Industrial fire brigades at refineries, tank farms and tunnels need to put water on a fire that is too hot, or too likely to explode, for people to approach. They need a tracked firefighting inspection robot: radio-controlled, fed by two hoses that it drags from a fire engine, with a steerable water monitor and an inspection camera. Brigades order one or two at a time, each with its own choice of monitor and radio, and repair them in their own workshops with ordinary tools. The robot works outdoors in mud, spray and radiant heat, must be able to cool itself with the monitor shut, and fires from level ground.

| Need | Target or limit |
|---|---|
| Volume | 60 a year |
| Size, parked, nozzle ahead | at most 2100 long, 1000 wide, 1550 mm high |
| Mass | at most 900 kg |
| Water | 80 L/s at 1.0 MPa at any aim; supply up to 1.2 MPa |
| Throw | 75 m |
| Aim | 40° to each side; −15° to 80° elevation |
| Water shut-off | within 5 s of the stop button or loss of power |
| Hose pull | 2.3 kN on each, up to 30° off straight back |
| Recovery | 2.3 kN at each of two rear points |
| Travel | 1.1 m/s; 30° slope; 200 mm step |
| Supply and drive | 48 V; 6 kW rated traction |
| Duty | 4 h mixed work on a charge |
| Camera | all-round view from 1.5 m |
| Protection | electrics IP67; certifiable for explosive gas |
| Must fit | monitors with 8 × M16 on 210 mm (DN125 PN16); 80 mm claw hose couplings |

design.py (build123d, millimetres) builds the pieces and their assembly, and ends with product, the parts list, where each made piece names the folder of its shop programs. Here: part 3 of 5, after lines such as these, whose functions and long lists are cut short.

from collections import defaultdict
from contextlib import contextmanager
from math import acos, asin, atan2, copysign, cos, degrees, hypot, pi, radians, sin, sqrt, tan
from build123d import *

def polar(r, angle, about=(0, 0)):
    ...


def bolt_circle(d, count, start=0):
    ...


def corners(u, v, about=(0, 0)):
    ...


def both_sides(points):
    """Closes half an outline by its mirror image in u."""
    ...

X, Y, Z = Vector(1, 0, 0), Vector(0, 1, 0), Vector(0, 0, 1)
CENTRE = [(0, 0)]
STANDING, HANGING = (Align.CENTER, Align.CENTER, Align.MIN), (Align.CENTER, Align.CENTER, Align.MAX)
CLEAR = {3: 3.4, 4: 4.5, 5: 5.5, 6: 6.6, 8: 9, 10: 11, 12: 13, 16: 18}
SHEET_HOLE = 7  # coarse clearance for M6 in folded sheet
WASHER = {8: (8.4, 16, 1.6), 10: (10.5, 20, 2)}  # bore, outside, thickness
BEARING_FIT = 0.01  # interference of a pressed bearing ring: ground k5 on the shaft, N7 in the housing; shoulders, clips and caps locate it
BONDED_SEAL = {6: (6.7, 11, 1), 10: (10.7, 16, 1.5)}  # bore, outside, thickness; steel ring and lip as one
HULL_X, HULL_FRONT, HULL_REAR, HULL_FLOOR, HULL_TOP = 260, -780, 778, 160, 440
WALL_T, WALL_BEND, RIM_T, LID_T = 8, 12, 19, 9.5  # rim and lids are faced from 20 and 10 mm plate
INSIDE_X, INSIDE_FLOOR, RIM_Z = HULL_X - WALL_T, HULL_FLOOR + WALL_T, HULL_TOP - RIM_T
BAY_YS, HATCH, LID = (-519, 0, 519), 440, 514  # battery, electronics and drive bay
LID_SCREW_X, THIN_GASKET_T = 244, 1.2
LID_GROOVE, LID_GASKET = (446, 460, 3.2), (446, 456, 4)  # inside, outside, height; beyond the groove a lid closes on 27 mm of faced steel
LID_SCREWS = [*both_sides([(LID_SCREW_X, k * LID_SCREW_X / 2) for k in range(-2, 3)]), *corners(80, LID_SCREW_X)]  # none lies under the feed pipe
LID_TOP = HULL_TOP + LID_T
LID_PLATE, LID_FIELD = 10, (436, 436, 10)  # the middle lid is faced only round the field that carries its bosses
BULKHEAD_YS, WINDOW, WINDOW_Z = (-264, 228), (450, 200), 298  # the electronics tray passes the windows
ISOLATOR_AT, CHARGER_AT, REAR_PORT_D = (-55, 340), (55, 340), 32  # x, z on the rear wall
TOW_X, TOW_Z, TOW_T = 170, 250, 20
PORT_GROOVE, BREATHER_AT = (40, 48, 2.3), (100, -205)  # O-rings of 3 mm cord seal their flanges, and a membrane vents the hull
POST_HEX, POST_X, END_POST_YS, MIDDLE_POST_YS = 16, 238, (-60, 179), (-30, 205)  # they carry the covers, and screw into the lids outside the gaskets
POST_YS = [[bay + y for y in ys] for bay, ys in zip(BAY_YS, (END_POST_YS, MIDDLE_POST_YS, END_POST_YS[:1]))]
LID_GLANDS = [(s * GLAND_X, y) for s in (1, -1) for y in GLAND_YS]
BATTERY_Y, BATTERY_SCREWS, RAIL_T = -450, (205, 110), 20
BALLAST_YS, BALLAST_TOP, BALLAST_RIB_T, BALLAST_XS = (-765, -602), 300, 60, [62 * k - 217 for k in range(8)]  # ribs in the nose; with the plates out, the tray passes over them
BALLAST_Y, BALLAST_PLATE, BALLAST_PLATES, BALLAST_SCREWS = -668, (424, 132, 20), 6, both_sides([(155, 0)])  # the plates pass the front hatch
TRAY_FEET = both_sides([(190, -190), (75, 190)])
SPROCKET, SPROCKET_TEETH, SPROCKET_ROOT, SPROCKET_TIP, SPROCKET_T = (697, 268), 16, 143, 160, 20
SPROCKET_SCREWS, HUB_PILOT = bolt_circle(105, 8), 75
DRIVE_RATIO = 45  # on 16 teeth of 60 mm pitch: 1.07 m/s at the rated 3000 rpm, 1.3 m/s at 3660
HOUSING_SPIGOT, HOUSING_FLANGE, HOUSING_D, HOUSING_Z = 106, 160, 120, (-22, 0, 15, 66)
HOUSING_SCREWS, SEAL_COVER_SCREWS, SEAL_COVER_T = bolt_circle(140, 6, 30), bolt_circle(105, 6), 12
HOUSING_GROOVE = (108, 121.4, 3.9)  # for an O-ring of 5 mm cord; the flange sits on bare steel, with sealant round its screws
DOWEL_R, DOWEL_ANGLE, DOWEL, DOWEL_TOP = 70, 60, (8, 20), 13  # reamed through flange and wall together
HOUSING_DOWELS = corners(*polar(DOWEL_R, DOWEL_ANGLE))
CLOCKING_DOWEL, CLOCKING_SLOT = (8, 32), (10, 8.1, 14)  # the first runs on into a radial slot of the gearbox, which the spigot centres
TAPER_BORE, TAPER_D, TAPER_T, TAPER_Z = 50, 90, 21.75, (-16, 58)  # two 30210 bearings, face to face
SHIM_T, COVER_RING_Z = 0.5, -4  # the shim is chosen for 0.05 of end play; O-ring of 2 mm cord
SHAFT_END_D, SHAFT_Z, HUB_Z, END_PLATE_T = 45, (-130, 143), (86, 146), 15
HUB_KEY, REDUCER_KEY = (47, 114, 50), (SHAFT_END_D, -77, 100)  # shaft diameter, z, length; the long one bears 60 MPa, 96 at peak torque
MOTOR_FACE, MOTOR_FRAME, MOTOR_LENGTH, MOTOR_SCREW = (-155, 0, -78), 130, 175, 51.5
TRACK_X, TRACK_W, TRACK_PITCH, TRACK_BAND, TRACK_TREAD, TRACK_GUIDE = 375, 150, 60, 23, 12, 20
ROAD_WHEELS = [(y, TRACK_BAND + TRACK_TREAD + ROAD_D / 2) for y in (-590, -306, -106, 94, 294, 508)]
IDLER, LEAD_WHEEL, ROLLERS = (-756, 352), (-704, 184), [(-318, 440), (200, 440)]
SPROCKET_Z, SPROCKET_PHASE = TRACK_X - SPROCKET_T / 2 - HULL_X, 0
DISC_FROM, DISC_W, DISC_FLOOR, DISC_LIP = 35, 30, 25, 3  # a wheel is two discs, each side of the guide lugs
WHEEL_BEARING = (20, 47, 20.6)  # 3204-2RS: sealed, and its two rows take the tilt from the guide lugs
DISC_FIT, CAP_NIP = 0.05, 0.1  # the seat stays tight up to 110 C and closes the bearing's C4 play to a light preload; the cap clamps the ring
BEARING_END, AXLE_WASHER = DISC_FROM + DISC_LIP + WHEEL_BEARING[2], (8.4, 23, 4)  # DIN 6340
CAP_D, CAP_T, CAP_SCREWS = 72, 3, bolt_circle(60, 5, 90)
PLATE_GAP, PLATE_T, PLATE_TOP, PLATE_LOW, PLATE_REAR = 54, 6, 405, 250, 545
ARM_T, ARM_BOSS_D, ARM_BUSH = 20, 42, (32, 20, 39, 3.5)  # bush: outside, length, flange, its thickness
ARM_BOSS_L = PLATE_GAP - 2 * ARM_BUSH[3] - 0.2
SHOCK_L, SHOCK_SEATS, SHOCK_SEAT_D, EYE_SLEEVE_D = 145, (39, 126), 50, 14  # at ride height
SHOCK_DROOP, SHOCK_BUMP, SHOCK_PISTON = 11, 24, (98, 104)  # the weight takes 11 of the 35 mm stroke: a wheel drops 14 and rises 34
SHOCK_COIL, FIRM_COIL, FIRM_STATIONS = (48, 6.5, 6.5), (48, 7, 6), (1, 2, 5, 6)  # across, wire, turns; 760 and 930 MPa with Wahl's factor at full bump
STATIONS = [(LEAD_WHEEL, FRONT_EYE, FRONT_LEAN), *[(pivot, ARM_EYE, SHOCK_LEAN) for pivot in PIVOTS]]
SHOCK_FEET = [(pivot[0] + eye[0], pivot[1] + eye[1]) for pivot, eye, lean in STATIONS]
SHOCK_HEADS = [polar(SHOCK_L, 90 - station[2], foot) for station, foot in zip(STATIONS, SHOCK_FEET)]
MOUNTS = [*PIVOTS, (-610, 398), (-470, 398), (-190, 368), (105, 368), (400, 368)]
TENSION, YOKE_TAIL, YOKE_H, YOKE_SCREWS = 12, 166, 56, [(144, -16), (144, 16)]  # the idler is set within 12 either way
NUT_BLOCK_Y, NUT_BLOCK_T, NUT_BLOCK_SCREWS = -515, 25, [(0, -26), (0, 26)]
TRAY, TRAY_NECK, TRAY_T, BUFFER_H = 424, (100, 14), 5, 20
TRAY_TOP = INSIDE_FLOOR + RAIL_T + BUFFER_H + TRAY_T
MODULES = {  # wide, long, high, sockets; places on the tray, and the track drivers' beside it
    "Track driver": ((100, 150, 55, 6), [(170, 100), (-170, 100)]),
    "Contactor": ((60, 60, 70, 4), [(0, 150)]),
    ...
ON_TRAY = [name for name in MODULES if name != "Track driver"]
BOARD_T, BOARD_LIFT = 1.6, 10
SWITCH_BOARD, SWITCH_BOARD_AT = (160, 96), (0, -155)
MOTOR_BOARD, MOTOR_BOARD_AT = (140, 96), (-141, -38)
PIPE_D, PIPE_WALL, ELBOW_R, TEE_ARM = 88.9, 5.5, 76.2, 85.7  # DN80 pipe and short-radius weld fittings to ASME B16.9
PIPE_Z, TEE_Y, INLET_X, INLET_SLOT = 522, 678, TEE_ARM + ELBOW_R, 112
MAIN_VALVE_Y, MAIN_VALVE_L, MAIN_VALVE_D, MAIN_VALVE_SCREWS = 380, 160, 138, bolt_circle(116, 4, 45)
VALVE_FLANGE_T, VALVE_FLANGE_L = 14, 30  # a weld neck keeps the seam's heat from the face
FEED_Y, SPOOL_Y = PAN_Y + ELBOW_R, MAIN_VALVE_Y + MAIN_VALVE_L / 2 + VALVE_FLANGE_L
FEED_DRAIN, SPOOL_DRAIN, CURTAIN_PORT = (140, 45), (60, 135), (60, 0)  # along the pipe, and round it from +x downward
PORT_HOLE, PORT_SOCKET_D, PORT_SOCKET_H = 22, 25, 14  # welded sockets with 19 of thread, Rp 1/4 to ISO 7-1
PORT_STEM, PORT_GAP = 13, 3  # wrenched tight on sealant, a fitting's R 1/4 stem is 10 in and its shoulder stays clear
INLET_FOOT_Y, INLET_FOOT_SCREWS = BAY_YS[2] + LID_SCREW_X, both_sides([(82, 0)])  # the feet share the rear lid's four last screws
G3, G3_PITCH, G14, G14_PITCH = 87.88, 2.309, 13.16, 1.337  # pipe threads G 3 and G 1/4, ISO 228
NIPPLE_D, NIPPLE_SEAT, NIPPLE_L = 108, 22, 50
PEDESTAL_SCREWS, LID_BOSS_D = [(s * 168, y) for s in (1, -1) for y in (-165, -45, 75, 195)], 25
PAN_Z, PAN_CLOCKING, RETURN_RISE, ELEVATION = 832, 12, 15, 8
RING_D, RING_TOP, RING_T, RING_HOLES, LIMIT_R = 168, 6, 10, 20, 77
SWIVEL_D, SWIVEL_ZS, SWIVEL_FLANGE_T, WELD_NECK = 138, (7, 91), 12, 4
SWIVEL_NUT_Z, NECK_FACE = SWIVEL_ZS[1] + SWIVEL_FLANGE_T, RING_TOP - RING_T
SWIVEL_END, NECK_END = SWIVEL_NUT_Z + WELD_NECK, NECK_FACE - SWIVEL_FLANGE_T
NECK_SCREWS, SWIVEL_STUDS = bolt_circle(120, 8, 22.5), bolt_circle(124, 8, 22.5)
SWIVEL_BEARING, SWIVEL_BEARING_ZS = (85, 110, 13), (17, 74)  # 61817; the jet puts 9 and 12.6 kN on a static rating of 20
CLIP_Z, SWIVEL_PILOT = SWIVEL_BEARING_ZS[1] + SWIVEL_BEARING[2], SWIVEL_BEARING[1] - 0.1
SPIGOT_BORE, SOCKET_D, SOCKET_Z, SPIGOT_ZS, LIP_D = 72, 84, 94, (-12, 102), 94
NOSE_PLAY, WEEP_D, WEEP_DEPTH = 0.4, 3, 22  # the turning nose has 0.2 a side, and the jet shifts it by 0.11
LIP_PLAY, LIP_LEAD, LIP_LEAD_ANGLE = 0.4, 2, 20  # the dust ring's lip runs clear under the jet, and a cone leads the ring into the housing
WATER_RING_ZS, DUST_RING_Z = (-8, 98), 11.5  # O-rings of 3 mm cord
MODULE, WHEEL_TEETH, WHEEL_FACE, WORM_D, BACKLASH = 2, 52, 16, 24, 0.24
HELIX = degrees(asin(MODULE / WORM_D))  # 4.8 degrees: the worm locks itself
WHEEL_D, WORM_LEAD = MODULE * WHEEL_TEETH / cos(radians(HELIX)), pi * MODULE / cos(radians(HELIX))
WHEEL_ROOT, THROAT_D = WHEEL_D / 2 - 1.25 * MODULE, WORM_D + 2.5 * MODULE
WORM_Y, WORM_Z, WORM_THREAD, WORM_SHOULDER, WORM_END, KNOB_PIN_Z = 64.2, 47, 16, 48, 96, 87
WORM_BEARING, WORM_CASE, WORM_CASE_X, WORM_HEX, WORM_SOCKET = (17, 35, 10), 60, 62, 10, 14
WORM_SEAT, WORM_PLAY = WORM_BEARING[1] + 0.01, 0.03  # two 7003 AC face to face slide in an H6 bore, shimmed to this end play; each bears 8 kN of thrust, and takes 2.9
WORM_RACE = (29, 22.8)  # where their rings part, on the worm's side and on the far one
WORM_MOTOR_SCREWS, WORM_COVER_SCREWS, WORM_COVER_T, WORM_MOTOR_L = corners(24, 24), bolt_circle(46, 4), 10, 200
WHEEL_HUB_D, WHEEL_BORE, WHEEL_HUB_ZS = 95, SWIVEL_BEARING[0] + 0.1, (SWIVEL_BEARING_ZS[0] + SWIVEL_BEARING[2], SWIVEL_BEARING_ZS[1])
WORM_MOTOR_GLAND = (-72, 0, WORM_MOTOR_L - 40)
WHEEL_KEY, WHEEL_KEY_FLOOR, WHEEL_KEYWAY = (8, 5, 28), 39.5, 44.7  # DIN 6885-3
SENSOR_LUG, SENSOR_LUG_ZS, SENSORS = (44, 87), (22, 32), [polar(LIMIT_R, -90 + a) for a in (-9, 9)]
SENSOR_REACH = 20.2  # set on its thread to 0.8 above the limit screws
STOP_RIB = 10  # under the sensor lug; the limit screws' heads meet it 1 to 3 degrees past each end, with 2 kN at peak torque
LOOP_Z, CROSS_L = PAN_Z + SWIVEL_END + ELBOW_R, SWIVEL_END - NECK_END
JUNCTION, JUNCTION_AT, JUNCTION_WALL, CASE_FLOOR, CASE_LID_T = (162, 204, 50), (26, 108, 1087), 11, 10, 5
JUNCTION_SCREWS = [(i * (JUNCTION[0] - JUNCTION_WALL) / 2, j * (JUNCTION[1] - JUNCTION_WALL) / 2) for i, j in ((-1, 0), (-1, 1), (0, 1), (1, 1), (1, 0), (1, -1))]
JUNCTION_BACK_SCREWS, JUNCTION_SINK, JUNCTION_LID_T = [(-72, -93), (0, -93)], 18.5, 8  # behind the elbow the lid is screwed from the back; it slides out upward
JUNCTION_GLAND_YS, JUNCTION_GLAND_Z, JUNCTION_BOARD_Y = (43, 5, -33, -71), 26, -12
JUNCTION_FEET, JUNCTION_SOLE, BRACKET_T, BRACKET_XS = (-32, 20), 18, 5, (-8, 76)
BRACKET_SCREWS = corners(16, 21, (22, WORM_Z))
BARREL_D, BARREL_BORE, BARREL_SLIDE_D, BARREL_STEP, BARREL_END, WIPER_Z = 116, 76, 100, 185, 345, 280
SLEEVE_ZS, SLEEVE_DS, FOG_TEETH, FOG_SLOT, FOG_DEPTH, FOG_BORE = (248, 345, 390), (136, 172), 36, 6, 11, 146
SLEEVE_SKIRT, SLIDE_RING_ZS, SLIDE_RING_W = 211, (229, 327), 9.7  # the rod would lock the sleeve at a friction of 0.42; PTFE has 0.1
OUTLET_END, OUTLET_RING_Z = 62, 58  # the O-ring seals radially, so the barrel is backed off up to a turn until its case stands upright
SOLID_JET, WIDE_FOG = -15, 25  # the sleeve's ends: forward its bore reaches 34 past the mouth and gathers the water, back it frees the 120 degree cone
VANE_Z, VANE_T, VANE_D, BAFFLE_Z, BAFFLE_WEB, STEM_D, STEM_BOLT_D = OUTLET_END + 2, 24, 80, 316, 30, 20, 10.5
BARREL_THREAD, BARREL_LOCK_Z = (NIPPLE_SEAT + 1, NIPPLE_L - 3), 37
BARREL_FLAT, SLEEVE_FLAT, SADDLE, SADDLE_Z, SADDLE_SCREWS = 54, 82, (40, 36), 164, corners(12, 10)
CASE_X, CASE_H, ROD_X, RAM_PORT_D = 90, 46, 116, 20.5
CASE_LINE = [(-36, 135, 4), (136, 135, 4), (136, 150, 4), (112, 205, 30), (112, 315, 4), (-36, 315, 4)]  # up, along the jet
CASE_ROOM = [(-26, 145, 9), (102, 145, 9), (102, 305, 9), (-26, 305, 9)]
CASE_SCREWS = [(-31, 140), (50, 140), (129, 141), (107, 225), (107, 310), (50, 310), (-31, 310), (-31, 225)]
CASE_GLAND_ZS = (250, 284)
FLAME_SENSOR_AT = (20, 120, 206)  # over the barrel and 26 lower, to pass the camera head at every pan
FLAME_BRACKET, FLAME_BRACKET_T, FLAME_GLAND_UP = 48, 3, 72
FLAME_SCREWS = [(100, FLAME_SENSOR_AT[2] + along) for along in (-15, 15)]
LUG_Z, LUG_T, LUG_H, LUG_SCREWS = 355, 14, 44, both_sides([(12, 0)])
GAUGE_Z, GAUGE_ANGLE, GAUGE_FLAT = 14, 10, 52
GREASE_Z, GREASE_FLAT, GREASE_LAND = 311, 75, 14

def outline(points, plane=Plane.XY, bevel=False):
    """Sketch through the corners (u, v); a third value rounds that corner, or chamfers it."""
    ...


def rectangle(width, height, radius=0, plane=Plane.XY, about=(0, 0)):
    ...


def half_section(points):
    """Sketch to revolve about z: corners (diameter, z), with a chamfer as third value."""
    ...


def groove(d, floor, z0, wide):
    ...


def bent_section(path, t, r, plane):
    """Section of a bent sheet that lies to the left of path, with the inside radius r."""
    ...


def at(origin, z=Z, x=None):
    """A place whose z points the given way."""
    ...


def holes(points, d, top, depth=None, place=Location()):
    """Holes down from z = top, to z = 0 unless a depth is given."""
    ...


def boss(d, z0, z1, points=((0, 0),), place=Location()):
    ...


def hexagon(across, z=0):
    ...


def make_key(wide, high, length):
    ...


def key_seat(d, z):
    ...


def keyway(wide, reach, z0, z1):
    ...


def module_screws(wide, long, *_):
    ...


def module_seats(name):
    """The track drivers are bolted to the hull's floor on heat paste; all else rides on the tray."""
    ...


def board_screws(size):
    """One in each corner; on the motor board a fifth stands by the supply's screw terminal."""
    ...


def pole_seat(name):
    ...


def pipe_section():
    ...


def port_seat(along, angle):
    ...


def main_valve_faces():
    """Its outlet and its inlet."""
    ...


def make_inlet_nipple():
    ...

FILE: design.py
def make_neck_flange(stock=0):
    face, socket, floor = NECK_FACE + stock, SOCKET_D - 2 * stock, SPIGOT_ZS[0] - 0.5
    with BuildPart() as flange:
        revolve(half_section([(78, NECK_END), (SWIVEL_D, NECK_END, 1), (SWIVEL_D, face, 0.5 + stock), (socket, face, 1 + 2 * stock), (socket, floor), (78, floor)]))
        holes(NECK_SCREWS, CLEAR[6], face, face - NECK_END)
    return flange.part


def make_swivel_flange(stock=0):
    pilot, socket = SWIVEL_PILOT + 2 * stock, SOCKET_D - 2 * stock
    end, seat, floor = CLIP_Z - stock, SWIVEL_ZS[1] - stock, SPIGOT_ZS[1] + 0.5
    with BuildPart() as flange:
        revolve(half_section([(102, end), (pilot, end, 0.5 + 2 * stock), (pilot, seat), (SWIVEL_D, seat), (SWIVEL_D, SWIVEL_NUT_Z, 1), (104, SWIVEL_NUT_Z),
                              (PIPE_D, SWIVEL_END), (78, SWIVEL_END), (78, floor), (socket, floor), (socket, SOCKET_Z, 1 + stock), (102, SOCKET_Z)]))
        holes(SWIVEL_STUDS, CLEAR[6], SWIVEL_NUT_Z, SWIVEL_NUT_Z - seat)
        holes(CENTRE, WEEP_D, SWIVEL_D / 2, WEEP_DEPTH, at((0, 0, SOCKET_Z), -X))  # a leak past the O-ring runs out here, short of the sealed bearing
        with Locations(at((WEEP_DEPTH - SWIVEL_D / 2, 0, SOCKET_Z), X)):
            Cone(WEEP_D / 2, 0, 0.3 * WEEP_D, align=STANDING, mode=Mode.SUBTRACT)
    return flange.part


def wheel_key_seat():
    return at((WHEEL_KEY_FLOOR, 0, WORM_Z), X, Z)


def make_spigot():
    tail, nose, seat, lip = SOCKET_D - 0.1, SOCKET_D - NOSE_PLAY, SWIVEL_BEARING[0] - 0.03, LIP_D - LIP_PLAY
    with BuildPart() as spigot:
        revolve(half_section([(SPIGOT_BORE, SPIGOT_ZS[0], 1), (tail, SPIGOT_ZS[0], 0.5), *groove(tail, SOCKET_D - 5, WATER_RING_ZS[0] - 2, 4), (tail, NECK_FACE),
                              (RING_D, NECK_FACE, 0.5), (RING_D, RING_TOP, 0.5), (lip, RING_TOP), *groove(lip, LIP_D - 5, DUST_RING_Z - 2, 4),
                              (lip, SWIVEL_BEARING_ZS[0], 0.5), (seat, SWIVEL_BEARING_ZS[0]), *groove(seat, 81.5, CLIP_Z, 3.15), (seat, SOCKET_Z - 1),
                              (nose, SOCKET_Z), *groove(nose, SOCKET_D - 5, WATER_RING_ZS[1] - 2, 4), (nose, SPIGOT_ZS[1], 0.5), (SPIGOT_BORE, SPIGOT_ZS[1], 1)]))
        holes(bolt_circle(2 * LIMIT_R, RING_HOLES), 5, RING_TOP, RING_T)
        with Locations(*[(*p, RING_TOP) for p in NECK_SCREWS]):
            CounterSinkHole(CLEAR[6] / 2, 13.44 / 2, RING_T, 90)
        add(wheel_key_seat() * make_key(*WHEEL_KEY), mode=Mode.SUBTRACT)
    return spigot.part


def worm_axis():
    return at((0, WORM_Y, WORM_Z), X)


def worm_case_back():
    return at((0, WORM_Y + WORM_CASE / 2, 0), -Y)


def swivel_lobe(wide, reach, blend=10):
    """The housing's round outline with a lobe toward y, blended for the cutter."""
    with BuildSketch() as lobe:
        Circle(SWIVEL_D / 2)
        with Locations((0, reach / 2)):
            Rectangle(wide, abs(reach))
        fillet(lobe.vertices().filter_by(lambda v: abs(abs(v.X) - wide / 2) < 0.01 and abs(v.Y - reach) > 1), blend)
    return lobe.sketch


def make_swivel_housing():
    (low, high), seat = SWIVEL_ZS, SWIVEL_BEARING[1] - BEARING_FIT
    mouth = LIP_D + 2 * LIP_LEAD * tan(radians(LIP_LEAD_ANGLE))
    with BuildPart() as housing:
        boss(SWIVEL_D, low, high)
        extrude(Pos(0, 0, WORM_Z) * swivel_lobe(2 * WORM_CASE_X, WORM_Y + WORM_CASE / 2), amount=WORM_CASE / 2, both=True)
        extrude(Pos(0, 0, SENSOR_LUG_ZS[0]) * swivel_lobe(SENSOR_LUG[0], -SENSOR_LUG[1]), amount=SENSOR_LUG_ZS[1] - SENSOR_LUG_ZS[0])
        extrude(Pos(0, 0, low) * swivel_lobe(STOP_RIB, -SENSOR_LUG[1], 5.5), amount=SENSOR_LUG_ZS[0] - low)
        revolve(half_section([(0, low), (mouth, low), (LIP_D, low + LIP_LEAD), (LIP_D, SWIVEL_BEARING_ZS[0] - 1), (102, SWIVEL_BEARING_ZS[0] - 1),
                              (102, SWIVEL_BEARING_ZS[0]), (seat, SWIVEL_BEARING_ZS[0]), (seat, high - 1), (seat + 2, high), (0, high)]), mode=Mode.SUBTRACT)
        holes(CENTRE, WORM_SEAT, WORM_CASE_X + 5, 2 * WORM_CASE_X + 10, worm_axis())
        holes(WORM_COVER_SCREWS, 4, WORM_CASE_X, 13, worm_axis())
        holes(WORM_MOTOR_SCREWS, 4, WORM_CASE_X, 12, worm_axis() * Rot(180, 0, 0))
        holes(BRACKET_SCREWS, 5, 14, place=worm_case_back())
        holes(SWIVEL_STUDS, 6, high, 17)
        holes(SENSORS, 8, SENSOR_LUG_ZS[1], SENSOR_LUG_ZS[1] - SENSOR_LUG_ZS[0])
    return housing.part


def make_wheel_blank():
    with BuildPart() as blank:
        boss(WHEEL_D + 2 * MODULE, WORM_Z - WHEEL_FACE / 2, WORM_Z + WHEEL_FACE / 2)
        boss(WHEEL_HUB_D, *WHEEL_HUB_ZS)
        holes(CENTRE, WHEEL_BORE, WHEEL_HUB_ZS[1])
    return blank.part


def throat_rise(z):
    """How far a gap of the wheel has risen round the worm, z from the middle plane."""
    return THROAT_D / 2 - sqrt(THROAT_D ** 2 / 4 - z ** 2)


def wheel_flank(height, z, side):
    """A point on one side of the gap that lies along x, at a height over its root."""
    pressure, involute, radius = atan2(tan(radians(20)), cos(radians(HELIX))), lambda angle: tan(angle) - angle, WHEEL_ROOT + height
    x, y = polar(radius, degrees((WORM_LEAD / 2 + BACKLASH) / WHEEL_D - involute(pressure) + involute(acos(WHEEL_D / 2 * cos(pressure) / radius))))
    return Vector(x + throat_rise(z), side * y, z).rotate(Axis.Z, degrees(2 * z * tan(radians(HELIX)) / WHEEL_D))


def wheel_section(z):
    gap = [[wheel_flank(share * (2.25 * MODULE - throat_rise(z)), z, side) - Z * z for share in (0, 0.5, 1)[::side]] for side in (-1, 1)]
    with BuildSketch(Plane.XY.offset(WORM_Z + z)) as teeth:
        with BuildLine():
            flanks = [[p.rotate(Axis.Z, 360 * k / WHEEL_TEETH) for p in flank] for k in range(WHEEL_TEETH) for flank in gap]
            for flank, following in zip(flanks, [*flanks[1:], flanks[0]]):
                ThreePointArc(*flank)
                Line(flank[2], following[0])
        make_face()
    return teeth.sketch


def make_worm_wheel():
    """Throated: its flanks wrap the worm and touch it along lines, at 340 MPa under 100 N m and 415 under 150."""
    sections = [wheel_section(k * WHEEL_FACE / 4) for k in range(-2, 3)]
    with BuildPart() as wheel:
        loft(sections)
        boss(WHEEL_HUB_D, *WHEEL_HUB_ZS)
        holes(CENTRE, WHEEL_BORE, WHEEL_HUB_ZS[1])
        keyway(WHEEL_KEY[0], WHEEL_KEYWAY, *WHEEL_HUB_ZS)
    return wheel.part


def make_worm_blank():
    tip, journal, end = WORM_D + 2 * MODULE, WORM_BEARING[0] + BEARING_FIT, WORM_SHOULDER + WORM_BEARING[2]
    half = [(tip, WORM_THREAD), (18.5, WORM_THREAD), (18.5, WORM_THREAD + 14), (19.8, WORM_THREAD + 14), (19.8, WORM_SHOULDER), (journal, WORM_SHOULDER), (journal, end, 0.5)]
    with BuildPart() as blank:
        revolve(Rot(0, 0, 90) * half_section([(0, -end), *[(p[0], -p[1], *p[2:]) for p in reversed(half)], *half, (12, end), (12, WORM_END, 1), (0, WORM_END)]))
        holes(CENTRE, WORM_HEX + 0.2, WORM_SOCKET + 3 - end, WORM_SOCKET + 3)
    return blank.part


def worm_gap(radius):
    """Width of the worm's groove at a radius."""
    return WORM_LEAD / 2 + 2 * (radius - WORM_D / 2) * tan(radians(20))


def make_worm():
    root, over = WORM_D / 2 - 1.25 * MODULE, WORM_D / 2 + MODULE + 0.5
    gap = outline([(root, -worm_gap(root) / 2), (over, -worm_gap(over) / 2), (over, worm_gap(over) / 2), (root, worm_gap(root) / 2)], Plane.XZ)
    with BuildPart() as turn:
        with BuildLine():
            Helix(WORM_LEAD, WORM_LEAD, WORM_D / 2)
        sweep(gap, is_frenet=True)
    end = WORM_SHOULDER + WORM_BEARING[2]
    with BuildPart() as worm:
        add(make_worm_blank())
        for k in range(-3, 3):
            add(Pos(0, 0, k * WORM_LEAD) * turn.part, mode=Mode.SUBTRACT)
        extrude(hexagon(WORM_HEX + 0.05, -end), amount=14, mode=Mode.SUBTRACT)
        holes([(0, KNOB_PIN_Z)], 4, 6, 12, at((0, 0, 0), X))
    return worm.part


def make_worm_bearing_inner():
    (bore, _, wide), (high, low) = WORM_BEARING, WORM_RACE
    with BuildPart() as ring:
        revolve(half_section([(bore, 0), (high, 0), (low, wide), (bore, wide)]))
    return ring.part

def make_worm_bearing_outer():
    (_, outside, wide), (high, low) = WORM_BEARING, WORM_RACE
    with BuildPart() as ring:
        revolve(half_section([(high + 0.02, 0), (outside, 0), (outside, wide), (low + 0.02, wide)]))
    return ring.part


def make_worm_cover():
    nose, pilot = WORM_SHOULDER + WORM_BEARING[2] + SHIM_T + WORM_PLAY - WORM_CASE_X, WORM_BEARING[1] - 0.1
    with BuildPart() as cover:
        revolve(half_section([(29, nose), (pilot, nose, 0.3), (pilot, 0), (56, 0), (56, WORM_COVER_T, 1), (22, WORM_COVER_T, 0.5), (22, 3), (16, 3), (16, 0), (29, 0)]))
        holes(WORM_COVER_SCREWS, CLEAR[4], WORM_COVER_T)
    return cover.part


def make_worm_motor():
    with BuildPart() as motor:
        extrude(rectangle(WORM_CASE, WORM_CASE, 5), amount=8)
        revolve(half_section([(0, -4), (34.9, -4), (34.9, 0), (56, 0), (56, 60), (58, 60), (58, WORM_MOTOR_L, 2), (0, WORM_MOTOR_L)]))
        boss(22, 20, -WORM_MOTOR_GLAND[0], place=at((0, 0, WORM_MOTOR_GLAND[2]), -X))
        holes(WORM_MOTOR_SCREWS, CLEAR[4], 8)
        holes(CENTRE, 28, -1, 3)
        holes(CENTRE, 12.05, 30.1, 34)
        holes(CENTRE, 30.1, 30.1, 10.2)
    return motor.part


def make_worm_motor_shaft():
    with BuildPart() as shaft:
        boss(12, -3, 20)
        boss(30, 20, 30)
        extrude(hexagon(WORM_HEX, -3), amount=-14)
    return shaft.part


def make_hand_knob():
    with BuildPart() as knob:
        revolve(half_section([(0, -10), (24, -10), (24, 6), (52, 8), (52, 24, 3), (0, 24)]))
        holes(bolt_circle(60, 6), 16, 24, 20)
        holes(CENTRE, 12.05, 10, 20)
        holes(CENTRE, 4, 13, 26, at((0, 0, 0), X))
    return knob.part


def make_proximity_switch():
    with BuildPart() as switch:
        boss(8, -SENSOR_REACH, 26)
        extrude(hexagon(12), amount=4)
    return switch.part


def make_stud(d, length):
    with BuildPart() as stud:
        boss(d, -length, 0)
    return stud.part


def make_cross_pipe():
    with BuildPart() as pipe:
        extrude(pipe_section(), amount=CROSS_L)
    return pipe.part


def junction_underside():
    return at((0, -JUNCTION[1] / 2, 0), -Y)


def junction_glands():
    return [at((s * JUNCTION[0] / 2, y, JUNCTION_GLAND_Z), X * s) for s in (1, -1) for y in JUNCTION_GLAND_YS]


def junction_board():
    return Pos(0, JUNCTION_BOARD_Y, CASE_FLOOR) * Rot(0, 0, 90)


def junction_room(z):
    return rectangle(JUNCTION[0] - 2 * JUNCTION_WALL, JUNCTION[1] - JUNCTION_WALL - JUNCTION_SOLE, 10, Plane.XY.offset(z), (0, (JUNCTION_SOLE - JUNCTION_WALL) / 2))


def make_junction_box():
    wide, high, deep = JUNCTION
    with BuildPart() as box:
        extrude(rectangle(wide, high, 4), amount=deep)
        extrude(junction_room(CASE_FLOOR), amount=deep, mode=Mode.SUBTRACT)
        holes(JUNCTION_SCREWS, 4, deep, 14)
        holes(JUNCTION_BACK_SCREWS, CLEAR[4], deep)
        holes(JUNCTION_BACK_SCREWS, 8, JUNCTION_SINK)
        holes(board_screws(MOTOR_BOARD), 3, 0, 7, junction_board())
        holes([(x, JUNCTION_GLAND_Z) for x in JUNCTION_FEET], 6, 0, 14.5, junction_underside())
        for seat in junction_glands():
            holes(CENTRE, 16, 0, JUNCTION_WALL + 3, seat)
    return box.part


def make_junction_lid():
    with BuildPart() as lid:
        extrude(rectangle(*JUNCTION[:2], 4), amount=JUNCTION_LID_T)
        holes(JUNCTION_SCREWS, CLEAR[4], JUNCTION_LID_T)
        holes(JUNCTION_BACK_SCREWS, 4, JUNCTION_LID_T)
    return lid.part


def make_junction_gasket():
    with BuildPart() as gasket:
        extrude(rectangle(*JUNCTION[:2], 4), amount=THIN_GASKET_T)
        holes([*JUNCTION_SCREWS, *JUNCTION_BACK_SCREWS], CLEAR[4], THIN_GASKET_T)
        extrude(junction_room(0), amount=THIN_GASKET_T, mode=Mode.SUBTRACT)
    return gasket.part


def junction_feet():
    """The box's two fixing holes, as the pan housing sees them."""
    box = Rot(0, 0, -PAN_CLOCKING) * Pos(0, 0, -PAN_Z) * at(JUNCTION_AT, -Y) * junction_underside()
    return [box * Pos(x, JUNCTION_GLAND_Z) for x in JUNCTION_FEET]


def make_junction_bracket():
    back, shelf = WORM_Y + WORM_CASE / 2 + BRACKET_T, JUNCTION_AT[2] - JUNCTION[1] / 2 - PAN_Z
    with BuildPart() as bracket:
        extrude(bent_section([(back, WORM_Z - WORM_CASE / 2), (back, shelf), (55, shelf)], BRACKET_T, 6, Plane.YZ.offset(BRACKET_XS[0])),
                amount=BRACKET_XS[1] - BRACKET_XS[0])
        holes(BRACKET_SCREWS, CLEAR[5], 0, BRACKET_T, worm_case_back())
        for foot in junction_feet():
            holes(CENTRE, SHEET_HOLE, BRACKET_T, place=foot)
    return bracket.part


# ======== Nozzle

def gauge_seat():
    return at((GAUGE_FLAT, 0, GAUGE_Z), X)


def make_outlet_nipple():
    nose = SOCKET_D - 0.2
    with BuildPart() as nipple:
        add(make_inlet_nipple())
        revolve(half_section([(78, NIPPLE_SEAT), (nose, NIPPLE_L), *groove(nose, SOCKET_D - 5, OUTLET_RING_Z - 2, 4), (nose, OUTLET_END, 0.5),
                              (SPIGOT_BORE, OUTLET_END), (SPIGOT_BORE, NIPPLE_L)]))
        side_flat(GAUGE_FLAT, 0, NIPPLE_L)
        holes(CENTRE, 10, 0, 20, gauge_seat())  # M10 x 1 for the gauge, whose bonded seal lies on the flat
    return nipple.part


def side_flat(x, z0, z1, angle=0):
    extrude(Rot(0, 0, angle) * rectangle(80, z1 - z0, plane=Plane.YZ.offset(x), about=(0, (z0 + z1) / 2)), amount=10, mode=Mode.SUBTRACT)


def make_nozzle_barrel():
    slide, floor, socket = BARREL_SLIDE_D - 0.5, BARREL_SLIDE_D - 5, NIPPLE_L + 2
    rear, front = (groove(slide, floor, z - 0.1, SLIDE_RING_W + 0.2) for z in SLIDE_RING_ZS)
    with BuildPart() as barrel:
        revolve(half_section([(G3, BARREL_THREAD[0]), (BARREL_D, BARREL_THREAD[0], 3), (BARREL_D, BARREL_STEP, 1), (slide, BARREL_STEP), *rear,
                              *groove(slide, floor, WIPER_Z - 2, 4), *front, (slide, BARREL_END, 1), (94, BARREL_END), (BARREL_BORE, BARREL_END - 5),
                              (BARREL_BORE, VANE_Z + VANE_T), (VANE_D, VANE_Z + VANE_T), (VANE_D, VANE_Z), (SOCKET_D, VANE_Z), (SOCKET_D, socket, 1),
                              (89, socket), (89, BARREL_THREAD[1]), (G3, BARREL_THREAD[1])]))
        side_flat(BARREL_FLAT, SADDLE_Z - SADDLE[1] / 2 - 0.2, SADDLE_Z + SADDLE[1] / 2 + 0.2)
        holes(SADDLE_SCREWS, 6, 0, 12.5, at((BARREL_FLAT, 0, SADDLE_Z), X))
        holes(CENTRE, 6, BARREL_D / 2, place=at((0, 0, BARREL_LOCK_Z), -X))
    return barrel.part


def make_sleeve_blank():
    (tail, head, face), (slim, full) = SLEEVE_ZS, SLEEVE_DS
    with BuildPart() as blank:
        revolve(half_section([(BARREL_SLIDE_D, SLEEVE_SKIRT, 1.5), (BARREL_D, SLEEVE_SKIRT, 1), (BARREL_D, tail), (slim, tail, 3), (slim, tail + 25),
                              (full, head), (full, face, 2), (FOG_BORE, face), (FOG_BORE, face - FOG_DEPTH - 1), (BARREL_SLIDE_D, face - 26)]))
    return blank.part


def grease_seat():
    return at((0, -GREASE_FLAT, GREASE_Z), -Y)


def make_nozzle_sleeve():
    with BuildPart() as sleeve:
        add(make_sleeve_blank())
        with BuildSketch(Plane.XY.offset(SLEEVE_ZS[2])):
            with PolarLocations(SLEEVE_DS[1] / 2 - 6, FOG_TEETH):
                Rectangle(24, FOG_SLOT)
        extrude(amount=-FOG_DEPTH, mode=Mode.SUBTRACT)
        side_flat(SLEEVE_FLAT, LUG_Z - 0.1, LUG_Z + LUG_T + 0.1)
        holes(LUG_SCREWS, 5, 0, 16, at((SLEEVE_FLAT, 0, LUG_Z + LUG_T / 2), X))
        side_flat(GREASE_FLAT, GREASE_Z - GREASE_LAND / 2, GREASE_Z + GREASE_LAND / 2, -90)
        holes(CENTRE, 6, 0, 30, grease_seat())
    return sleeve.part


def make_vane_blank():
    with BuildPart() as blank:
        revolve(half_section([(STEM_BOLT_D, 0), (VANE_D + 0.09, 0, 0.5), (VANE_D + 0.09, VANE_T, 0.5), (STEM_BOLT_D, VANE_T)]))
    return blank.part


def make_vane_ring():
    """Three vanes take the swirl out of the water and carry the baffle's pull of 4.9 kN, at 100 MPa."""
    vane, hub = 5, 11
    with BuildSketch() as passage:
        Circle(SPIGOT_BORE / 2)
        add(outline(both_sides([(y * tan(radians(60)) - vane, y) for y in (hub, VANE_D / 2)])), mode=Mode.INTERSECT)
        fillet(passage.vertices(), 5.5)
    with BuildPart() as vanes:
        add(make_vane_blank())
        extrude([Rot(0, 0, 120 * k) * passage.face() for k in range(3)], amount=VANE_T, dir=Z, mode=Mode.SUBTRACT)
    return vanes.part


def make_baffle_stem():
    length, tapped = BAFFLE_Z - VANE_Z - VANE_T, 30
    with BuildPart() as stem:
        boss(STEM_D, 0, length)
        holes(CENTRE, 10, length, tapped)
        holes(CENTRE, 10, tapped)
    return stem.part


def make_baffle():
    """The ring between its 120 degree cone and the barrel's mouth is 2000 mm2: 80 L/s at 1 MPa."""
    with BuildPart() as baffle:
        revolve(half_section([(STEM_BOLT_D, 0), (STEM_D + 2, 0), (44, 25), (84, 36.5), (84, 43, 1), (18, 43), (18, BAFFLE_WEB), (STEM_BOLT_D, BAFFLE_WEB)]))
    return baffle.part


def make_saddle():
    with BuildPart() as saddle:
        extrude(rectangle(*SADDLE, 4), amount=CASE_X - BARREL_FLAT)
        holes(SADDLE_SCREWS, CLEAR[6], CASE_X - BARREL_FLAT)
    return saddle.part


def case_ports():
    """Seats of the two glands under the actuator case, and of the flame sensor's in its back."""
    return [*[at((CASE_LINE[0][0], z, ROD_X - CASE_X), -X) for z in CASE_GLAND_ZS], at((FLAME_GLAND_UP, FLAME_SENSOR_AT[2], 0), -Z)]


def make_sensor_bracket():
    (x, up, along), half = FLAME_SENSOR_AT, FLAME_BRACKET / 2
    with BuildPart() as bracket:
        extrude(bent_section([(CASE_X, up - 30), (CASE_X, up), (x - half, up)], FLAME_BRACKET_T, FLAME_BRACKET_T, Plane.XY.offset(along)), amount=half, both=True)
        holes(CENTRE, 16.5, 0, FLAME_BRACKET_T, at(FLAME_SENSOR_AT, Y))
        holes(FLAME_SCREWS, CLEAR[4], 0, FLAME_BRACKET_T, at((CASE_X, 0, 0), X))
    return bracket.part


def make_actuator_case():
    with BuildPart() as case:
        extrude(outline(CASE_LINE), amount=CASE_H)
        extrude(outline(CASE_ROOM, Plane.XY.offset(CASE_FLOOR)), amount=CASE_H, mode=Mode.SUBTRACT)
        holes(CASE_SCREWS, 4, CASE_H, 14)
        holes(FLAME_SCREWS, 4, 7.5)
        holes(SADDLE_SCREWS, CLEAR[6], CASE_FLOOR, place=Pos(0, SADDLE_Z))
        holes(CENTRE, RAM_PORT_D, 0, 10, at((0, CASE_LINE[-1][1], ROD_X - CASE_X), Y))
        for seat in case_ports():
            holes(CENTRE, 16, 0, 10, seat)
    return case.part


def make_actuator_lid(t=CASE_LID_T):
    with BuildPart() as lid:
        extrude(outline(CASE_LINE), amount=t)
        holes(CASE_SCREWS, CLEAR[4], t)
    return lid.part


def make_actuator_gasket():
    with BuildPart() as gasket:
        add(make_actuator_lid(THIN_GASKET_T))
        extrude(outline(CASE_ROOM), amount=THIN_GASKET_T, mode=Mode.SUBTRACT)
    return gasket.part


def make_sleeve_lug():
    with BuildPart() as lug:
        extrude(rectangle(36, LUG_T, 4), amount=LUG_H)
        holes(LUG_SCREWS, CLEAR[5], LUG_H)
        holes([(0, ROD_X - SLEEVE_FLAT)], CLEAR[6], LUG_T / 2, LUG_T, at((0, 0, 0), -Y))
    return lug.part


def make_sleeve_actuator():
    """z = 0 is its face inside the case's front wall."""
    with BuildPart() as actuator:
        boss(24, -85, 0)
        boss(20, 0, 21)
        boss(28, -70, -8, [(36, 0)])
        extrude(rectangle(64, 24, 11, Plane.XY.offset(-88), (19, 0)), amount=18)
        holes(CENTRE, 10.05, 21, 31)
        holes(CENTRE, 16, -10, WIDE_FOG - SOLID_JET + 10)
    return actuator.part


def make_sleeve_rod():
    end = LUG_Z - CASE_ROOM[-1][1]
    with BuildPart() as rod:
        boss(10, SOLID_JET - 10, end)
        boss(15.9, SOLID_JET - 20, SOLID_JET - 10)
        holes(CENTRE, 6, end, 14)
    return rod.part


if __name__ == "__main__":
    places, bodies = defaultdict(list), defaultdict(list, hull=[])
    order, joins, joints, stops, loops, couples, springs, bends, drives, cables = ([] for _ in range(10))
    benches = [order]

    def place(piece, spot, body="hull"):
        """Adds a copy and gives its name."""
        places[piece].append(spot)
        bodies[body].append(f"{piece}-{len(places[piece])}")
        return bodies[body][-1]

    def way(spot, direction=Z):
        return (spot * Pos(direction)).position - spot.position

    def point(spot, x=0, y=0, z=0):
        return (spot * Pos(x, y, z)).position

    def step(names, start=None, travel=60, **how):
        benches[-1].append({"put": names, **({} if start is None else {"from": start, "travel": travel}), **how})
        return names

    def put(piece, spots, body="hull", start=None, travel=60, **how):
        """Adds one or several copies as the next step; they come from their own +z unless told otherwise."""
        many = spots if isinstance(spots, list) else [spots]
        if start is None and not {"path", "in_place"} & set(how):
            start = way(many[0])
        names = step([place(piece, spot, body) for spot in many], start, travel, **how)
        return names if isinstance(spots, list) else names[0]

    def pattern(frame, points, z=0, turn=Location()):
        return [frame * Pos(u, v, z) * turn for u, v in points]

    def join(kind, first, *others):
        joins.extend([other, first, kind] for other in others)

    def hinge(name, on, frame, moves=None, **more):
        joints.append({"name": name, "type": "hinge", "on": on, "moves": moves or name, "at": frame.position, "axis": way(frame), **more})

    @contextmanager
    def aside(name, start=None, travel=60, **how):
        """What is put inside is built on a bench of its own, and then brought in as one."""
        benches.append([])
        yield
        order.append({"group": name, "steps": benches.pop()})
        step(["@" + name], start, travel, **how)

    def copies(piece, shape):
        return [spot * shape for spot in places[piece]]

    def made(folder, material, finish, **more):
        return {"folder": folder, "material": material, "finish": finish, **more}

    def bought(name, material, finish, grams, *threads, **more):
        return {"bought": name, "material": material, "finish": finish, "grams": grams, **({"threads": list(threads)} if threads else {}), **more}

    def fastener(name):
        return {"bought": name, "material": "stainless steel A2-70", "finish": "stainless steel"}

    def thread(male, d, pitch, z0, z1, spot=(0, 0), frame=Location()):
        return {"male": male, "d": d, "pitch": pitch, "from": point(frame, *spot, z0), "to": point(frame, *spot, z1)}

    def tapped(points, d, pitch, z0, z1, frame=Location()):
        return [thread(False, d, pitch, z0, z1, spot, frame) for spot in points]

    FLIP = Rot(180, 0, 0)
    GOLD, BLACK, ANODISED, CHAMPAGNE, ZINC = "#b39680 paint", "#17171a paint", "#1b1b20 anodised", "#d2b8a8 paint", "zinc steel"

    # ---- Hull weldment (MAG fillet welds, painted afterwards)
    belly = put("Hull belly", Location())
    sides = [put("Hull side", at((x, 0, 0), X), start=X * s) for s, x in ((1, INSIDE_X), (-1, -HULL_X))]
    join("weld", belly, *sides)
    join("weld", belly, *put("Battery rail", [Pos(s * BATTERY_SCREWS[0], BATTERY_Y, INSIDE_FLOOR) for s in (1, -1)], travel=300))
    join("weld", belly, *put("Tray pad", pattern(Location(), TRAY_FEET, INSIDE_FLOOR), travel=300))
    join("weld", belly, *put("Ballast rib", [at((x - BALLAST_RIB_T / 2, 0, 0), X) for x in BALLAST_XS], start=Z, travel=300))
    DRIVER_STUDS = module_screws(*MODULES["Track driver"][0])
    for seat in module_seats("Track driver"):
        join("weld", belly, *put("Weld stud M6x12", pattern(seat, DRIVER_STUDS, 12), travel=300))
    for wall in put("Bulkhead", [at((0, y + WALL_T, 0), -Y) for y in BULKHEAD_YS], start=Z, travel=300):
        join("weld", wall, belly, *sides)
    rim = put("Hull rim", Pos(0, 0, RIM_Z))
    join("weld", rim, belly, *sides)
    join("weld", belly, *put("Tow eye", [at((s * TOW_X - TOW_T / 2, HULL_REAR, TOW_Z), X) for s in (1, -1)], start=Y))
    for s, side in zip((1, -1), sides):
        join("weld", side, *put("Hull standoff", [at((s * HULL_X, *p), X * s) for p in MOUNTS]))

    # ---- Track drives
    SIDES = {"left": 1, "right": -1}
    sprockets = {}
    for side, s in SIDES.items():
        axle, track, rotor = at((s * HULL_X, *SPROCKET), X * s), f"{side} track", f"{side} motor"
        face, out = axle * at(MOTOR_FACE, -X), X * s
        reducer = step([place("Reducer case", axle), place("Reducer output", axle, track), place("Reducer input", face, rotor)],
                       path=[out * -60, Y * -60, Z * 300])
        with aside(f"{side} axle", out, 170):
            housing = put("Bearing housing", axle)
            seats = axle * Pos(0, 0, TAPER_Z[0]), axle * Pos(0, 0, TAPER_Z[1]) * FLIP
            join("press", housing, put("Taper cup", seats[0], travel=100))
            with aside(f"{side} shaft", out, 220):
                shaft = put("Drive shaft", axle, track)
                for seat in seats:
                    join("press", shaft, put("Taper cone", seat, track, -way(seat), 150))
            join("press", housing, put("Taper cup", seats[1], start=out, travel=120))
            put("Bearing shim", axle * Pos(0, 0, TAPER_Z[1]), travel=120)
            lid = axle * Pos(0, 0, HOUSING_Z[3])
            with aside(f"{side} seal cover", out, 100):
                join("press", put("Seal cover", lid), put("Axle seal", lid * Pos(0, 0, SEAL_COVER_T) * FLIP, start=out))
                put("Cover O-ring", lid * Pos(0, 0, COVER_RING_Z), start=-out)
            put("Cap screw M6x25", pattern(lid, SEAL_COVER_SCREWS, SEAL_COVER_T))
            put("Drive key", axle * key_seat(*HUB_KEY[:2]), track)
            put("Reducer key", axle * key_seat(*REDUCER_KEY[:2]), track)
            put("Housing O-ring", axle * Pos(0, 0, HOUSING_GROOVE[2] / 2), start=-out, travel=150)
        join("press", housing, *put("Dowel 8x32", pattern(axle, HOUSING_DOWELS[:1], DOWEL_TOP - CLOCKING_DOWEL[1])),
             *put("Dowel 8x20", pattern(axle, HOUSING_DOWELS[1:], DOWEL_TOP - DOWEL[1])))
        put("Bonded seal M10", pattern(axle, HOUSING_SCREWS, HOUSING_Z[2]))
        # Six screws at 18 kN clamp the gearbox to the bare wall: at a friction of 0.15 that holds 1130 N m, against 650 at peak
        put("Cap screw M10x40", pattern(axle, HOUSING_SCREWS, HOUSING_Z[2] + BONDED_SEAL[10][2]))
        motor = step([place("Track motor stator", face), place("Track motor rotor", face, rotor),
                      place("Track motor brake", face * Pos(0, 0, MOTOR_LENGTH)), place("Track motor encoder", face * Pos(0, 0, MOTOR_LENGTH + 48))],
                     path=[Y * -45, out * -182, Y * 70, Z * 300])
        for spot in pattern(face, corners(MOTOR_SCREW, MOTOR_SCREW), 14):
            put("Cap screw M8x30", spot, path=[Y * -275, X * -spot.position.X, Y * 100, Z * 300])  # driven with a long extension
        put("Sprocket hub", axle, track, travel=80)
        put("End plate", axle * Pos(0, 0, HUB_Z[1]), track)
        put("Hex bolt M16x45", axle * Pos(0, 0, HUB_Z[1] + END_PLATE_T), track)  # 150 N m; the plate stays 3 clear of the shaft
        sprockets[side] = put("Sprocket", at((s * TRACK_X - SPROCKET_T / 2, *SPROCKET), X), track, out, 80)
        put("Hex bolt M10x35", pattern(axle, SPROCKET_SCREWS, SPROCKET_Z + SPROCKET_T), track)
        hinge(track, "hull", at(axle.position, X))
        hinge(rotor, "hull", face)
        couples.append({"follows": rotor, "drive": track, "ratio": s * DRIVE_RATIO, "between": [reducer[2], reducer[1]], "unit": True})
        drives.append({"joint": track, "by": motor[:2], "rated": 405, "peak": 650, "speed": 490, "brake": True})  # both pull 5.3 kN; hoses and rolling ask 5.2
    REDUCER = "right-angle planetary gearbox, size 140, 45:1, 750 N m, hollow shaft 45"  # ordered with the clocking slot in its flange
    TRACK_MOTOR = "brushless servo motor, frame 130, 48 V 3 kW 3000 rpm (4000 at most), with 16 N m spring brake and encoder"
    TAPER = "tapered roller bearing ISO 355, size 30210, cup and cone"

    # ---- Running gear
    def fit_wheel(wheel, disc, axle, carrier, s, spot, ends):
        """Discs on the given ends of an axle: 1 is the outer end, -1 the inner."""
        for end in ends:
            name, hub = f"{wheel} {'outer' if end > 0 else 'inner'}", at((s * (TRACK_X + end * DISC_FROM), *spot), X * (s * end))
            seat = hub * Pos(0, 0, DISC_LIP)
            with aside(name, way(hub), 40):  # the disc is warmed to 140 C for its bearing
                discs[name] = put(disc, hub, name)
                inner, outer = step([place("Wheel bearing inner", seat, carrier), place("Wheel bearing outer", seat, name)], way(hub), 30)
            join("press", axle, inner)
            join("press", discs[name], outer)
            face = seat * Pos(0, 0, WHEEL_BEARING[2])
            if disc == "Roller disc":
                put("Axle washer", face, travel=20)
                put("Button screw M8x20", face * Pos(0, 0, AXLE_WASHER[2]), travel=30)
            else:
                join("snap", axle, put("Wheel circlip", face, carrier, travel=20))
            put("Hub cap", hub * Pos(0, 0, DISC_FLOOR + CAP_NIP), name, travel=20)  # on flange sealant
            put("Button screw M5x12", pattern(hub, CAP_SCREWS, DISC_FLOOR + CAP_NIP + CAP_T), name, travel=20)
            hinge(name, carrier, at(hub.position, X))

    def swing(pivot, foot, head):
        """How far an arm turns until its shock is wide open, and until it is closed."""
        a, b = hypot(foot[0] - pivot[0], foot[1] - pivot[1]), hypot(head[0] - pivot[0], head[1] - pivot[1])
        opening = lambda length: degrees(acos((a * a + b * b - length * length) / (2 * a * b)))
        return [round(opening(SHOCK_L) - opening(length), 2) for length in (SHOCK_L + SHOCK_DROOP, SHOCK_L - SHOCK_BUMP)]

    for side, s in SIDES.items():
        out, discs = X * s, {}
        across = lambda spot, offset=0: at((s * (TRACK_X + offset), *spot), out)
        flat = lambda spot, offset, t: at((s * (TRACK_X + offset) - t / 2, *spot), X)
        carried = [(f"{side} idler", "Idler disc", IDLER), (f"{side} lead wheel", "Roller disc", LEAD_WHEEL),
                   *[(f"{side} roller {k}", "Roller disc", spot) for k, spot in enumerate(ROLLERS, 1)]]
        inner_face, outer_face, axles = -PLATE_GAP / 2, PLATE_GAP / 2 + PLATE_T, {}
        with aside(f"{side} track frame", path=[Y * -30, out * 200]):
            put("Inner plate", flat((0, 0), inner_face - PLATE_T / 2, PLATE_T))
            block = across((NUT_BLOCK_Y, IDLER[1]), inner_face)
            put("Nut block", block)
            put("Cap screw M8x20", pattern(block * FLIP, NUT_BLOCK_SCREWS, PLATE_T))
            with aside(f"{side} tension screw", Y, 120):
                put("Hex bolt M16x110", at((s * TRACK_X, IDLER[0] + YOKE_TAIL + 110, IDLER[1]), Y))
                put("Thin nut M16", at((s * TRACK_X, NUT_BLOCK_Y + NUT_BLOCK_T / 2, IDLER[1]), Y), start=-Y, travel=120)
            for name, disc, spot in carried:
                if spot == IDLER:
                    with aside(f"{side} idler yoke", out, 100):
                        yoke, axles[name] = put("Idler yoke", across(spot, inner_face)), put("Road axle", across(spot), travel=100)
                        join("press", yoke, axles[name])
                else:
                    axles[name] = put("Roller axle", across(spot))
                    put("Axle spacer", across(spot, -outer_face) * FLIP)
                fit_wheel(name, disc, axles[name], "hull", s, spot, [-1])
            put("Hex bolt M10x90", [across(spot, -outer_face) * FLIP for spot in SHOCK_HEADS], travel=120)
            put("Eye sleeve", [across(spot, inner_face) for spot in SHOCK_HEADS], travel=120)
        put("Pivot pin", [across(spot, inner_face) for spot in MOUNTS], travel=120)
        for k, ((pivot, eye, lean), foot, head, spot) in enumerate(zip(STATIONS, SHOCK_FEET, SHOCK_HEADS, ROAD_WHEELS), 1):
            arm, shock, piston = f"{side} arm {k}", f"{side} shock {k}", f"{side} shock rod {k}"
            strut = at((s * TRACK_X, *foot), (0, *polar(1, 90 - lean)), out)
            with aside(arm, out, 160):
                lever = put("Front arm" if k == 1 else "Swing arm", flat(pivot, 0, ARM_T), arm)
                tube = put("Arm boss", across(pivot, -ARM_BOSS_L / 2), arm)
                join("weld", lever, tube)
                join("press", tube, put("Arm bush", across(pivot, ARM_BOSS_L / 2), arm), put("Arm bush", across(pivot, -ARM_BOSS_L / 2) * FLIP, arm))
                axle = put("Road axle", across(spot), arm, travel=100)
                join("press", lever, axle, put("Shock bush", across(foot, -ARM_T / 2), arm))
                kind, seat = "Firm shock" if k in FIRM_STATIONS else "Shock", strut * Pos(0, 0, SHOCK_SEATS[0])
                body, rod, coil, buffer = step([place(f"{kind} body", strut, shock), place(f"{kind} rod", strut, piston),
                                                place(f"{kind} spring", seat, shock), place(f"{kind} buffer", seat, piston)], way(strut))
                put("Shock pin", across(foot, 19.5), piston)
                fit_wheel(f"{side} wheel {k}", "Road disc", axle, arm, s, spot, [-1, 1])
            ends = swing(pivot, foot, head)
            hinge(arm, "hull", at((s * TRACK_X, *pivot), X), range=ends)
            hinge(shock, "hull", at((s * TRACK_X, *head), X))
            joints.append({"name": piston, "type": "slide", "on": shock, "moves": piston, "at": strut.position, "axis": way(strut)})
            loops.append({"between": [piston, arm], "at": strut.position, "axis": X})
            stops.extend({"joint": arm, "at": end, "between": [rod, body]} for end in ends)
            bends.append([buffer, body])
            springs.append({"copy": coil, "from": [piston, point(strut, z=SHOCK_SEATS[0])], "to": [shock, point(strut, z=SHOCK_SEATS[1])]})
        put("Side plate", flat((0, 0), outer_face - PLATE_T / 2, PLATE_T), start=out)
        put("Cap screw M12x90", [across(spot, outer_face) for spot in MOUNTS], travel=130)
        put("Washer M10", [across(spot, outer_face) for spot in SHOCK_HEADS])
        put("Lock nut M10", [across(spot, outer_face + WASHER[10][2]) for spot in SHOCK_HEADS])
        put("Washer M8", pattern(block, NUT_BLOCK_SCREWS, PLATE_GAP + PLATE_T))
        put("Cap screw M8x20", pattern(block, NUT_BLOCK_SCREWS, PLATE_GAP + PLATE_T + WASHER[8][2]))
        for name, disc, spot in carried:
            if spot != IDLER:
                put("Axle spacer", across(spot, outer_face))
            fit_wheel(name, disc, axles[name], "hull", s, spot, [1])
        band = put("Track", at((s * TRACK_X, 0, 0), X), in_place="wound")  # endless: levered on with the idler set back and the sprocket unbolted
        put("Washer M8", pattern(across(IDLER, outer_face), YOKE_SCREWS))
        put("Cap screw M8x25", pattern(across(IDLER, outer_face), YOKE_SCREWS, WASHER[8][2]))
        couples.extend({"follows": name, "drive": f"{side} track", "between": [disc, sprockets[side]], "belt": band} for name, disc in discs.items())
    SHOCK = "oil-damped coil-over shock absorber 156 x 35 with bump rubber, bushed eye 14, 39 N/mm, 665 N at 145"
    FIRM_SHOCK = "oil-damped coil-over shock absorber 156 x 35 with bump rubber, bushed eye 14, 59 N/mm, 1005 N at 145"
    FORK_THREAD = thread(False, 8, 1.25, 10.5, 19.5, frame=at((0, 0, 0), -X))
    HUB_BEARING = "sealed double-row angular contact ball bearing 3204-2RS C4, 20 x 47 x 20.6"

    # ---- Battery, electronics and lids
    # In service, monitor and mast stay on. Battery, ballast plates and tray leave by the front hatch. The rear cover lifts off the closed waterway;
    # with its posts unscrewed and the shims drawn from under the inlets' feet, the rear lid slides back and opens the way to motors, fuses and the tray's rear screws.
    for piece, (x, z) in (("Isolator", ISOLATOR_AT), ("Charging socket", CHARGER_AT)):
        with aside(piece.lower(), Y):
            put(piece, at((x, HULL_REAR, z), Y))
            put("Port O-ring", at((x, HULL_REAR + PORT_GROOVE[2] / 2, z), -Y))
        put("Panel nut M32", at((x, HULL_REAR - WALL_T, z), -Y), path=[Y * -60, Z * 200])

    def fit_board(piece, size, seat, body="hull"):
        put("Board standoff", pattern(seat, board_screws(size)), body)
        put(piece, seat * Pos(0, 0, BOARD_LIFT), body)
        put("Cap screw M3x6", pattern(seat, board_screws(size), BOARD_LIFT + BOARD_T), body)

    for s, seat in zip((1, -1), module_seats("Track driver")):
        put("Track driver", seat, path=[Z * 30, X * s * -30, Z * 300])
        put("Lock nut M6", pattern(seat, DRIVER_STUDS, 3), path=[Z * 90, X * s * -30, Z * 300])
    put("Tray buffer", pattern(Location(), TRAY_FEET, INSIDE_FLOOR + RAIL_T), travel=300)
    with aside("electronics", path=[Z * 100, Y * BAY_YS[0], Z * 300]):
        put("Tray", Pos(0, 0, TRAY_TOP - TRAY_T))
        for piece in ON_TRAY:
            for seat in module_seats(piece):
                put(piece, seat, travel=100)
                put("Cap screw M4x8", pattern(seat, module_screws(*MODULES[piece][0]), 3), travel=100)
        fit_board("Switch board", SWITCH_BOARD, Pos(*SWITCH_BOARD_AT, TRAY_TOP))
        fit_board("Motor board", MOTOR_BOARD, Pos(*MOTOR_BOARD_AT, TRAY_TOP))
    put("Cap screw M6x12", pattern(Location(), TRAY_FEET, TRAY_TOP), travel=300)
    BATTERY_SEAT = Pos(0, BATTERY_Y, INSIDE_FLOOR + RAIL_T)
    put("Battery", BATTERY_SEAT, travel=300)
    put("Cap screw M10x25", pattern(BATTERY_SEAT, corners(*BATTERY_SCREWS), 8), travel=300)
    for k in range(BALLAST_PLATES):
        put("Ballast plate", Pos(0, BALLAST_Y, BALLAST_TOP + k * BALLAST_PLATE[2]), travel=300)
    put("Cap screw M12x140", pattern(Pos(0, BALLAST_Y), BALLAST_SCREWS, BALLAST_TOP + BALLAST_PLATES * BALLAST_PLATE[2]), travel=300)
    CHARGE_FUSE = BATTERY_SEAT * pole_seat("charge")
    put("Charge fuse", CHARGE_FUSE, path=[Y * 130, Z * 200])
    for y, piece, posts in zip(BAY_YS, ("End lid", "Middle lid", "End lid"), POST_YS):
        put("Lid gasket", Pos(0, y, HULL_TOP - (LID_GROOVE[2] + LID_GASKET[2]) / 2))
        with aside(f"lid at {y}", Z):
            lid = put(piece, Pos(0, y, LID_TOP - LID_T))
            if piece == "Middle lid":
                join("weld", lid, *put("Lid boss", pattern(Location(), PEDESTAL_SCREWS, LID_TOP - LID_PLATE), start=-Z))
            feet = pattern(Location(), both_sides([(POST_X, v) for v in posts]), LID_TOP)
            put("Stud M8x25", [foot * Pos(0, 0, 16) for foot in feet])
            put("Cover post", feet)
        put("Cap screw M8x20", pattern(Pos(0, y), [(u, v) for u, v in LID_SCREWS if y + v != INLET_FOOT_Y], LID_TOP))
    put("Gland", pattern(Location(), LID_GLANDS, LID_TOP))
    put("Breather", Pos(*BREATHER_AT, LID_TOP))

    # ---- Pedestal and manifold (TIG welds, then passivated and pressure-tested)
    def bolt_valve(face):
        for spot in pattern(face, MAIN_VALVE_SCREWS, VALVE_FLANGE_T):
            put("Cap screw M10x30", spot, path=[way(face) * 35, X * copysign(200, spot.position.X)])

    inlets = [at((s * INLET_X, TEE_Y + ELBOW_R, PIPE_Z), Y) for s in (1, -1)]
    FEED, SPOOL, MAIN_VALVE = at((0, FEED_Y, PIPE_Z), Y), at((0, SPOOL_Y, PIPE_Z), Y), at((0, MAIN_VALVE_Y, PIPE_Z), -Y)
    outlet_face, inlet_face = (MAIN_VALVE * face for face in main_valve_faces())
    ports, SCREWED_IN = [FEED * port_seat(*FEED_DRAIN), SPOOL * port_seat(*SPOOL_DRAIN), SPOOL * port_seat(*CURTAIN_PORT)], Pos(0, 0, PORT_SOCKET_H + PORT_GAP)
    shims = [Pos(s * (LID_SCREW_X - INLET_FOOT_SCREWS[0][0]), INLET_FOOT_Y, LID_TOP) for s in (1, -1)]
    put("Inlet shim", shims)
